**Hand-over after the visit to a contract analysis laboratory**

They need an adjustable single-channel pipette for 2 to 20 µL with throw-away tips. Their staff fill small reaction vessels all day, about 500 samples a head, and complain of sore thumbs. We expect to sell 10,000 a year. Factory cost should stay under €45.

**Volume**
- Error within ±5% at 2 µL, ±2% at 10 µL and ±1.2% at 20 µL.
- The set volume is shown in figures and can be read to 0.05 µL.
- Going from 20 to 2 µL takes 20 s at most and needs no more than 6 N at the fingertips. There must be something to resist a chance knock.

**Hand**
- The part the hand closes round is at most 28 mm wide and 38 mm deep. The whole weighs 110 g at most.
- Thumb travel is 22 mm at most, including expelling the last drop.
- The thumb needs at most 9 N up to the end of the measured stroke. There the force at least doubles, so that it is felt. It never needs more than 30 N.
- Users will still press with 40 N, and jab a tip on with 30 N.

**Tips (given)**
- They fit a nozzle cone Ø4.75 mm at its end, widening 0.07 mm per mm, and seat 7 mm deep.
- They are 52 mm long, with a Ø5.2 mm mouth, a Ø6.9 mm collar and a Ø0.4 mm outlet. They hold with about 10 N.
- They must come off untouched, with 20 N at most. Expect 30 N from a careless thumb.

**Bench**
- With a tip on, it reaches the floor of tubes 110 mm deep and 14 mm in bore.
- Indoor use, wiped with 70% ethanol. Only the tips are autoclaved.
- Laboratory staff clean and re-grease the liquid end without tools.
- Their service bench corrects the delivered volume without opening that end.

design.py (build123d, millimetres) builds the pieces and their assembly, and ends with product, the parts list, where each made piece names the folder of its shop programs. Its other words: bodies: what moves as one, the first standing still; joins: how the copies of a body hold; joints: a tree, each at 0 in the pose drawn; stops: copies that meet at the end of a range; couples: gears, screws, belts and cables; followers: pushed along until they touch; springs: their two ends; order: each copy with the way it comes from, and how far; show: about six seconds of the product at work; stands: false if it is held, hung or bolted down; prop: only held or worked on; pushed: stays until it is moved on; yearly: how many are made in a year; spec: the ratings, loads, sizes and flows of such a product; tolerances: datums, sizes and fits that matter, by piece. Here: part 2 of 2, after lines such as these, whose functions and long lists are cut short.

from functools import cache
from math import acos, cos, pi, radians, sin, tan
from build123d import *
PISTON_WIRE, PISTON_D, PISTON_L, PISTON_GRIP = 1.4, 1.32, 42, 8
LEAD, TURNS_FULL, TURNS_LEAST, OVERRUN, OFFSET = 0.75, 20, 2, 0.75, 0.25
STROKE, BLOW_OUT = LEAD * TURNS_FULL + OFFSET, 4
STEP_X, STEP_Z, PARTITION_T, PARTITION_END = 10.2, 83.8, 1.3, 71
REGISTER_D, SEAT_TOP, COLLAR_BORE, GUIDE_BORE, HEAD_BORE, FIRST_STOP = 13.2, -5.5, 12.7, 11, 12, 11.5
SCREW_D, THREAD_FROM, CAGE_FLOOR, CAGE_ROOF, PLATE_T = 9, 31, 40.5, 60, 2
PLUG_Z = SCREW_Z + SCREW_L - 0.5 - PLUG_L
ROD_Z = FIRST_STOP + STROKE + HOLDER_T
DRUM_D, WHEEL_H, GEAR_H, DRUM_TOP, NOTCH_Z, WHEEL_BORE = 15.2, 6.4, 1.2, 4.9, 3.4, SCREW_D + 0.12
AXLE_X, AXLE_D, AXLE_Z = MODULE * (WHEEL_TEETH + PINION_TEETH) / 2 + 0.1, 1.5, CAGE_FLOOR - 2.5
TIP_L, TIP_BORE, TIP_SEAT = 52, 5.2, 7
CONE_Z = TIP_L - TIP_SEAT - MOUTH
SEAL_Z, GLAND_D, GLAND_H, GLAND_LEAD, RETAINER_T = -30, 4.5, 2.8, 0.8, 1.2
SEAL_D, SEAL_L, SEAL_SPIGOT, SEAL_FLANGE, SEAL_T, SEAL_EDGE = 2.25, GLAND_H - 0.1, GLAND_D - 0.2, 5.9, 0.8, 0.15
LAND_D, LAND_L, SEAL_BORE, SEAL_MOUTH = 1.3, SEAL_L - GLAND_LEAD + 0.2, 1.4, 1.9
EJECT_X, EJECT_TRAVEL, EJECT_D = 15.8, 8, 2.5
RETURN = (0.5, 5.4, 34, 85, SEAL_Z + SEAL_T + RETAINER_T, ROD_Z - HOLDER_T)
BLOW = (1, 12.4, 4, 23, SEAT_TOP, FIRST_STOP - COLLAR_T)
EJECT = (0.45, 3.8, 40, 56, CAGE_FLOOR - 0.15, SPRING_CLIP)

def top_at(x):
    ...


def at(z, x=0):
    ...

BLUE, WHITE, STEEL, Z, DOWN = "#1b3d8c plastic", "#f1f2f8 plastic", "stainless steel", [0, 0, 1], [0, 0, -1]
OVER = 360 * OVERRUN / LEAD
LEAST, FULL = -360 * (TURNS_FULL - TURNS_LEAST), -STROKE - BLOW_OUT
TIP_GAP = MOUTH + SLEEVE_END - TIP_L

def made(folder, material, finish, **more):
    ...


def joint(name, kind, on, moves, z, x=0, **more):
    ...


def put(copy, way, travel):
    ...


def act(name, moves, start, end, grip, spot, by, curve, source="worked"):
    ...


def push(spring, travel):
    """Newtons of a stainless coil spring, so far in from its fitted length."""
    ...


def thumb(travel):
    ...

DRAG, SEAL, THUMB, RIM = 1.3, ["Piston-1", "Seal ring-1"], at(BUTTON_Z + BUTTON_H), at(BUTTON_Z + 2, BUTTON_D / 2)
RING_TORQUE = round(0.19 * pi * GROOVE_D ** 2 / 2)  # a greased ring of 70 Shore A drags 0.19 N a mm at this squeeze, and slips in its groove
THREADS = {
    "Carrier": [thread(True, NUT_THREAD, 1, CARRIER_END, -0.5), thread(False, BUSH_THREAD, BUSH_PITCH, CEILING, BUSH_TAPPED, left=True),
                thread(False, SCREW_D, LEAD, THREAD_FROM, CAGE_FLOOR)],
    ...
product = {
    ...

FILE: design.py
    "pieces": {
        "Body": made("body", "ABS", BLUE),
        "Top cover": made("top_cover", "ABS", BLUE),
        "Window": made("window", "PC", "clear"),
        "Label": made("label", "PET", "#5a5aa5 plastic"),
        "Range label": made("range_label", "PET", "#ecd79a plastic"),
        "Carrier": made("carrier", "PBT-GF30", "black plastic", threads=THREADS["Carrier"]),
        "Retaining bush": made("retaining_bush", "acetal (POM)", "black plastic", threads=THREADS["Retaining bush"]),
        "Volume screw": made("volume_screw", "brass C360", "brass", threads=THREADS["Volume screw"]),
        "Friction ring": {"bought": "ORING 9.5x1.5", "material": "rubber NBR"},
        "Stop plug": made("stop_plug", "brass C360", "brass", threads=THREADS["Stop plug"]),
        "Lock ring": {"bought": "ORING 6x1", "material": "rubber NBR"},
        "Plunger rod": made("plunger_rod", "stainless steel 303", "dark grey steel"),
        "Button hub": made("button_hub", "ABS", BLUE),
        "Push button": made("push_button", "ABS", BLUE),
        "Keyed wheel": made("keyed_wheel", "acetal (POM)", WHITE),
        "Digit wheel": made("digit_wheel", "acetal (POM)", WHITE),
        "Carry pinion": made("carry_pinion", "PA6", WHITE),
        "Pinion axle": made("pinion_axle", "stainless steel 304", STEEL),
        "Piston holder": made("piston_holder", "acetal (POM)", WHITE),
        "Piston": made("piston", "stainless steel 316", STEEL),
        "Stop collar": made("stop_collar", "acetal (POM)", WHITE),
        "Blow-out spring": made("blow_out_spring", "stainless steel 304", STEEL),
        "Return spring": made("return_spring", "stainless steel 304", STEEL),
        "Seal retainer": made("seal_retainer", "acetal (POM)", WHITE),
        "Seal ring": made("seal_ring", "PTFE", WHITE),
        "O-ring": {"bought": "ORING 2.2x1.5", "material": "rubber FKM"},
        "Nozzle": made("nozzle", "PVDF", WHITE),
        "Connecting nut": made("connecting_nut", "PP", "#62a8e0 plastic", threads=THREADS["Connecting nut"]),
        "Ejector button": made("ejector_button", "acetal (POM)", BLUE),
        "Ejector rod": made("ejector_rod", "stainless steel 303", STEEL),
        "Ejector spring": made("ejector_spring", "stainless steel 304", STEEL),
        "E-clip": {"bought": "DIN6799 1.9"},
        "Ejector sleeve": made("ejector_sleeve", "PP", WHITE),
        "Tip": {"bought": "pipette tip 200 uL", "material": "PP medical", "finish": "clear", "grams": 0.3, "prop": True},
    },
    "bodies": {
        "frame": ["Body-1"],
        "screw": ["Volume screw-1", "Friction ring-1", "Stop plug-1", "Lock ring-1"],
        "plunger": ["Plunger rod-1", "Button hub-1", "Push button-1"],
        "piston": ["Piston holder-1", "Piston-1", "Return spring-1"],  # only the spring's upper end goes with the holder
        "collar": ["Stop collar-1"],
        "tenths": ["Keyed wheel-1"], "units": ["Digit wheel-1"], "tens": ["Digit wheel-2"],
        "lower pinion": ["Carry pinion-1"], "upper pinion": ["Carry pinion-2"],
        "ejector": ["Ejector button-1", "Ejector rod-1", "E-clip-1", "E-clip-2", "Ejector sleeve-1"],
        "tip": ["Tip-1"],
    },
    # The press is on a knurl; the weld is ultrasonic, its energy director not drawn
    "joins": [["Top cover-1", "Body-1", "glue"], ["Window-1", "Body-1", "glue"], ["Label-1", "Body-1", "glue"], ["Range label-1", "Body-1", "glue"],
              ["Button hub-1", "Plunger rod-1", "snap"], ["Push button-1", "Button hub-1", "weld"], ["Piston holder-1", "Piston-1", "overmould"],
              ["Ejector button-1", "Ejector rod-1", "press"], ["Ejector sleeve-1", "Ejector rod-1", "snap"]],
    "joints": [
        joint("volume", "screw", "frame", "screw", THREAD_FROM, pitch=LEAD, range=[LEAST - OVER, OVER], holds_by=["Friction ring-1", "Carrier-1"]),
        joint("plunger", "slide", "screw", "plunger", PLUG_Z, range=[FULL, 0], holds_by=["Piston holder-1", "Plunger rod-1"]),  # sprung back through the holder; the range is LEAD less for each turn under 20.0
        joint("piston", "slide", "frame", "piston", ROD_Z, range=[FULL, OVERRUN]),
        joint("blow-out", "slide", "frame", "collar", FIRST_STOP, range=[-BLOW_OUT, 0]),
        joint("tenths", "hinge", "frame", "tenths", CAGE_FLOOR),
        joint("lower carry", "hinge", "frame", "lower pinion", CAGE_FLOOR + WHEEL_H, AXLE_X),
        joint("units", "hinge", "frame", "units", CAGE_FLOOR + WHEEL_H),
        joint("upper carry", "hinge", "frame", "upper pinion", CAGE_FLOOR + 2 * WHEEL_H, AXLE_X),
        joint("tens", "hinge", "frame", "tens", CAGE_FLOOR + 2 * WHEEL_H),
        joint("ejector", "slide", "frame", "ejector", STEP_Z, EJECT_X, range=[-EJECT_TRAVEL, 0]),
        joint("tip", "slide", "frame", "tip", CONE_Z, range=[-TIP_SEAT - 5, 0], loose=True, holds_by=["Tip-1", "Nozzle-1"]),
    ],
    "stops": [
        {"joint": "volume", "at": OVER, "between": ["Volume screw-1", "Retaining bush-1"]},
        {"joint": "volume", "at": LEAST - OVER, "between": ["Volume screw-1", "Carrier-1"]},
        {"joint": "plunger", "at": 0, "between": ["Plunger rod-1", "Stop plug-1"]},
        {"joint": "blow-out", "at": -BLOW_OUT, "between": ["Stop collar-1", "Nozzle-1"]},
        {"joint": "ejector", "at": 0, "between": ["E-clip-1", "Carrier-1"]},
        {"joint": "ejector", "at": -EJECT_TRAVEL, "between": ["Ejector button-1", "Body-1"]},
    ],
    "couples": [{"follows": "tenths", "drive": "volume", "ratio": 1, "between": ["Keyed wheel-1", "Volume screw-1"]}],
    "followers": [
        {"joint": "piston", "between": ["Piston holder-1", "Plunger rod-1"], "toward": 1},
        {"joint": "blow-out", "between": ["Stop collar-1", "Piston holder-1"], "toward": 1},
        {"joint": "lower carry", "between": ["Carry pinion-1", "Keyed wheel-1"], "pushed": True},
        {"joint": "units", "between": ["Digit wheel-1", "Carry pinion-1"], "pushed": True},
        {"joint": "upper carry", "between": ["Carry pinion-2", "Digit wheel-1"], "pushed": True},
        {"joint": "tens", "between": ["Digit wheel-2", "Carry pinion-2"], "pushed": True},
    ],
    "springs": [
        {"copy": "Return spring-1", "from": ["frame", at(RETURN[4])], "to": ["piston", at(RETURN[5])]},
        {"copy": "Blow-out spring-1", "from": ["frame", at(BLOW[4])], "to": ["collar", at(BLOW[5])]},
        {"copy": "Ejector spring-1", "from": ["frame", at(EJECT[4], EJECT_X)], "to": ["ejector", at(EJECT[5], EJECT_X)]},
    ],
    "order": [
        {"group": "screw", "steps": [{"put": ["Volume screw-1"]}, put("Friction ring-1", Z, 8)]},
        {"group": "plug", "steps": [{"put": ["Stop plug-1"]}, put("Lock ring-1", Z, 5)]},
        {"group": "piston", "steps": [{"put": ["Piston-1"]}, put("Piston holder-1", Z, 10)]},
        {"group": "core", "steps": [
            {"put": ["Carrier-1"]}, put("Carry pinion-1", [1, 0, 0], 15), put("Carry pinion-2", [1, 0, 0], 15), put("Pinion axle-1", Z, 55),
            put("Keyed wheel-1", [-1, 0, 0], 22), put("Digit wheel-1", [-1, 0, 0], 22), put("Digit wheel-2", [-1, 0, 0], 22), put("@screw", Z, 60),
            put("Ejector rod-1", Z, 100), put("E-clip-1", [1, 0, 0], 8), put("Ejector spring-1", Z, 55), put("E-clip-2", [1, 0, 0], 8)]},
        {"group": "seal", "steps": [{"put": ["Seal ring-1"]}, put("O-ring-1", DOWN, 4)]},
        {"group": "nozzle", "steps": [{"put": ["Nozzle-1"]}, put("@seal", Z, 30), put("Seal retainer-1", Z, 26), put("Return spring-1", Z, 26)]},
        {"group": "button", "steps": [{"put": ["Button hub-1"]}, put("Push button-1", Z, 10)]},
        {"put": ["Body-1"]}, put("Window-1", [-1, 0, 0], 5), put("Top cover-1", Z, 6),
        put("@core", DOWN, 95), put("Retaining bush-1", Z, 22), put("Ejector button-1", Z, 20), put("Plunger rod-1", Z, 75), put("@plug", Z, 60),
        put("@piston", DOWN, 45), put("Stop collar-1", DOWN, 52), put("Blow-out spring-1", DOWN, 52), put("@nozzle", DOWN, 65), put("Connecting nut-1", DOWN, 128),
        put("@button", Z, 14), put("Ejector sleeve-1", DOWN, 135), put("Label-1", [0, -1, 0], 8), put("Range label-1", Z, 5), put("Tip-1", DOWN, 10),
    ],
    "show": [{"move": {"volume": -720}, "seconds": 1.6}, {"move": {"plunger": 2 * LEAD - STROKE}, "seconds": 0.7}, {"move": {"plunger": 0}, "seconds": 0.9},
             {"move": {"plunger": 2 * LEAD + FULL}, "seconds": 1}, {"move": {"plunger": 0}, "seconds": 0.6},
             {"move": {"ejector": -TIP_GAP}, "seconds": 0.3}, {"move": {"ejector": -EJECT_TRAVEL, "tip": TIP_GAP - EJECT_TRAVEL}, "seconds": 0.3},
             {"move": {"tip": -12}, "seconds": 0.3}, {"move": {"ejector": 0}, "seconds": 0.4}],
    "stands": False,
    "tolerances": {"Piston": {"features": [{"at": [PISTON_D / 2, 0, PISTON_L / 3], "size": "js5", "ra": 0.1}]},
                   "Seal ring": {"features": [{"at": [LAND_D / 2, 0, LAND_L / 2 - SEAL_L], "size": "H9"}]}},
    "spec": {
        "size": [64, 30, 256], "grams": 83, "use": "held, indoor", "range_c": [4, 40],
        "mates": [["Nozzle-1", "tip cone 200"]], "wetted": ["Tip-1"], "meets": ["water", "ethanol"],
        "work": [{"drive": "plunger", "by": "finger", "out": "piston", "travel": STROKE + BLOW_OUT}],
        "flows": [{"of": "air", "bar": 0.05, "in": at(SEAL_Z - GLAND_H - 30), "out": at(CONE_Z + 1), "bore": 1.2}],
        "loads": [{"joint": "plunger", "newtons": 40}, {"joint": "ejector", "newtons": 30}, {"on": "Nozzle-1", "newtons": 30, "way": Z, "at": at(CONE_Z)}],
        "acts": [
            act("volume dial", "volume", 0, LEAST, "Push button-1", RIM, [["Friction ring-1", "Carrier-1"], ["Volume screw-1", "Carrier-1"], "grease"],
                [[0, 0], [-5, 2 * RING_TORQUE + 3], [-40, RING_TORQUE + 3], [LEAST, RING_TORQUE + 4]]),  # twice the running friction to break away; the thread adds 3 to 4
            act("tip on", "tip", -TIP_SEAT, 0, "Tip-1", [3, 0, TIP_L - 4], [["Tip-1", "Nozzle-1"]], [[-TIP_SEAT, 0], [-0.6, 0], [0, 15]], "usual value"),
            act("plunger first stop", "plunger", 0, -STROKE, "Push button-1", THUMB, ["Return spring-1", SEAL], [[0, thumb(0)], [-STROKE, thumb(STROKE)]]),
            act("draw", "plunger", -STROKE, 0, "Push button-1", THUMB, ["Return spring-1", SEAL], [[-STROKE, 2 * DRAG - thumb(STROKE)], [0, 2 * DRAG - thumb(0)]]),
            act("plunger blow-out", "plunger", 1 - STROKE, FULL, "Push button-1", THUMB, ["Return spring-1", "Blow-out spring-1", SEAL],
                [[-travel, thumb(travel)] for travel in (STROKE - 1, STROKE, STROKE + 0.1, STROKE + BLOW_OUT)]),
            act("tip eject", "ejector", 0, -EJECT_TRAVEL, "Ejector button-1", at(top_at(EJECT_X) + 1, EJECT_X), ["Ejector spring-1", ["Tip-1", "Nozzle-1"]],
                [[0, push(EJECT, 0)], [-TIP_GAP, push(EJECT, TIP_GAP)], [-TIP_GAP - 0.1, push(EJECT, TIP_GAP) + 10], [-TIP_GAP - 0.7, push(EJECT, TIP_GAP + 0.7)],
                 [-EJECT_TRAVEL, push(EJECT, EJECT_TRAVEL)]], "spring worked, the tip's grip a usual value"),
        ],
    },
}
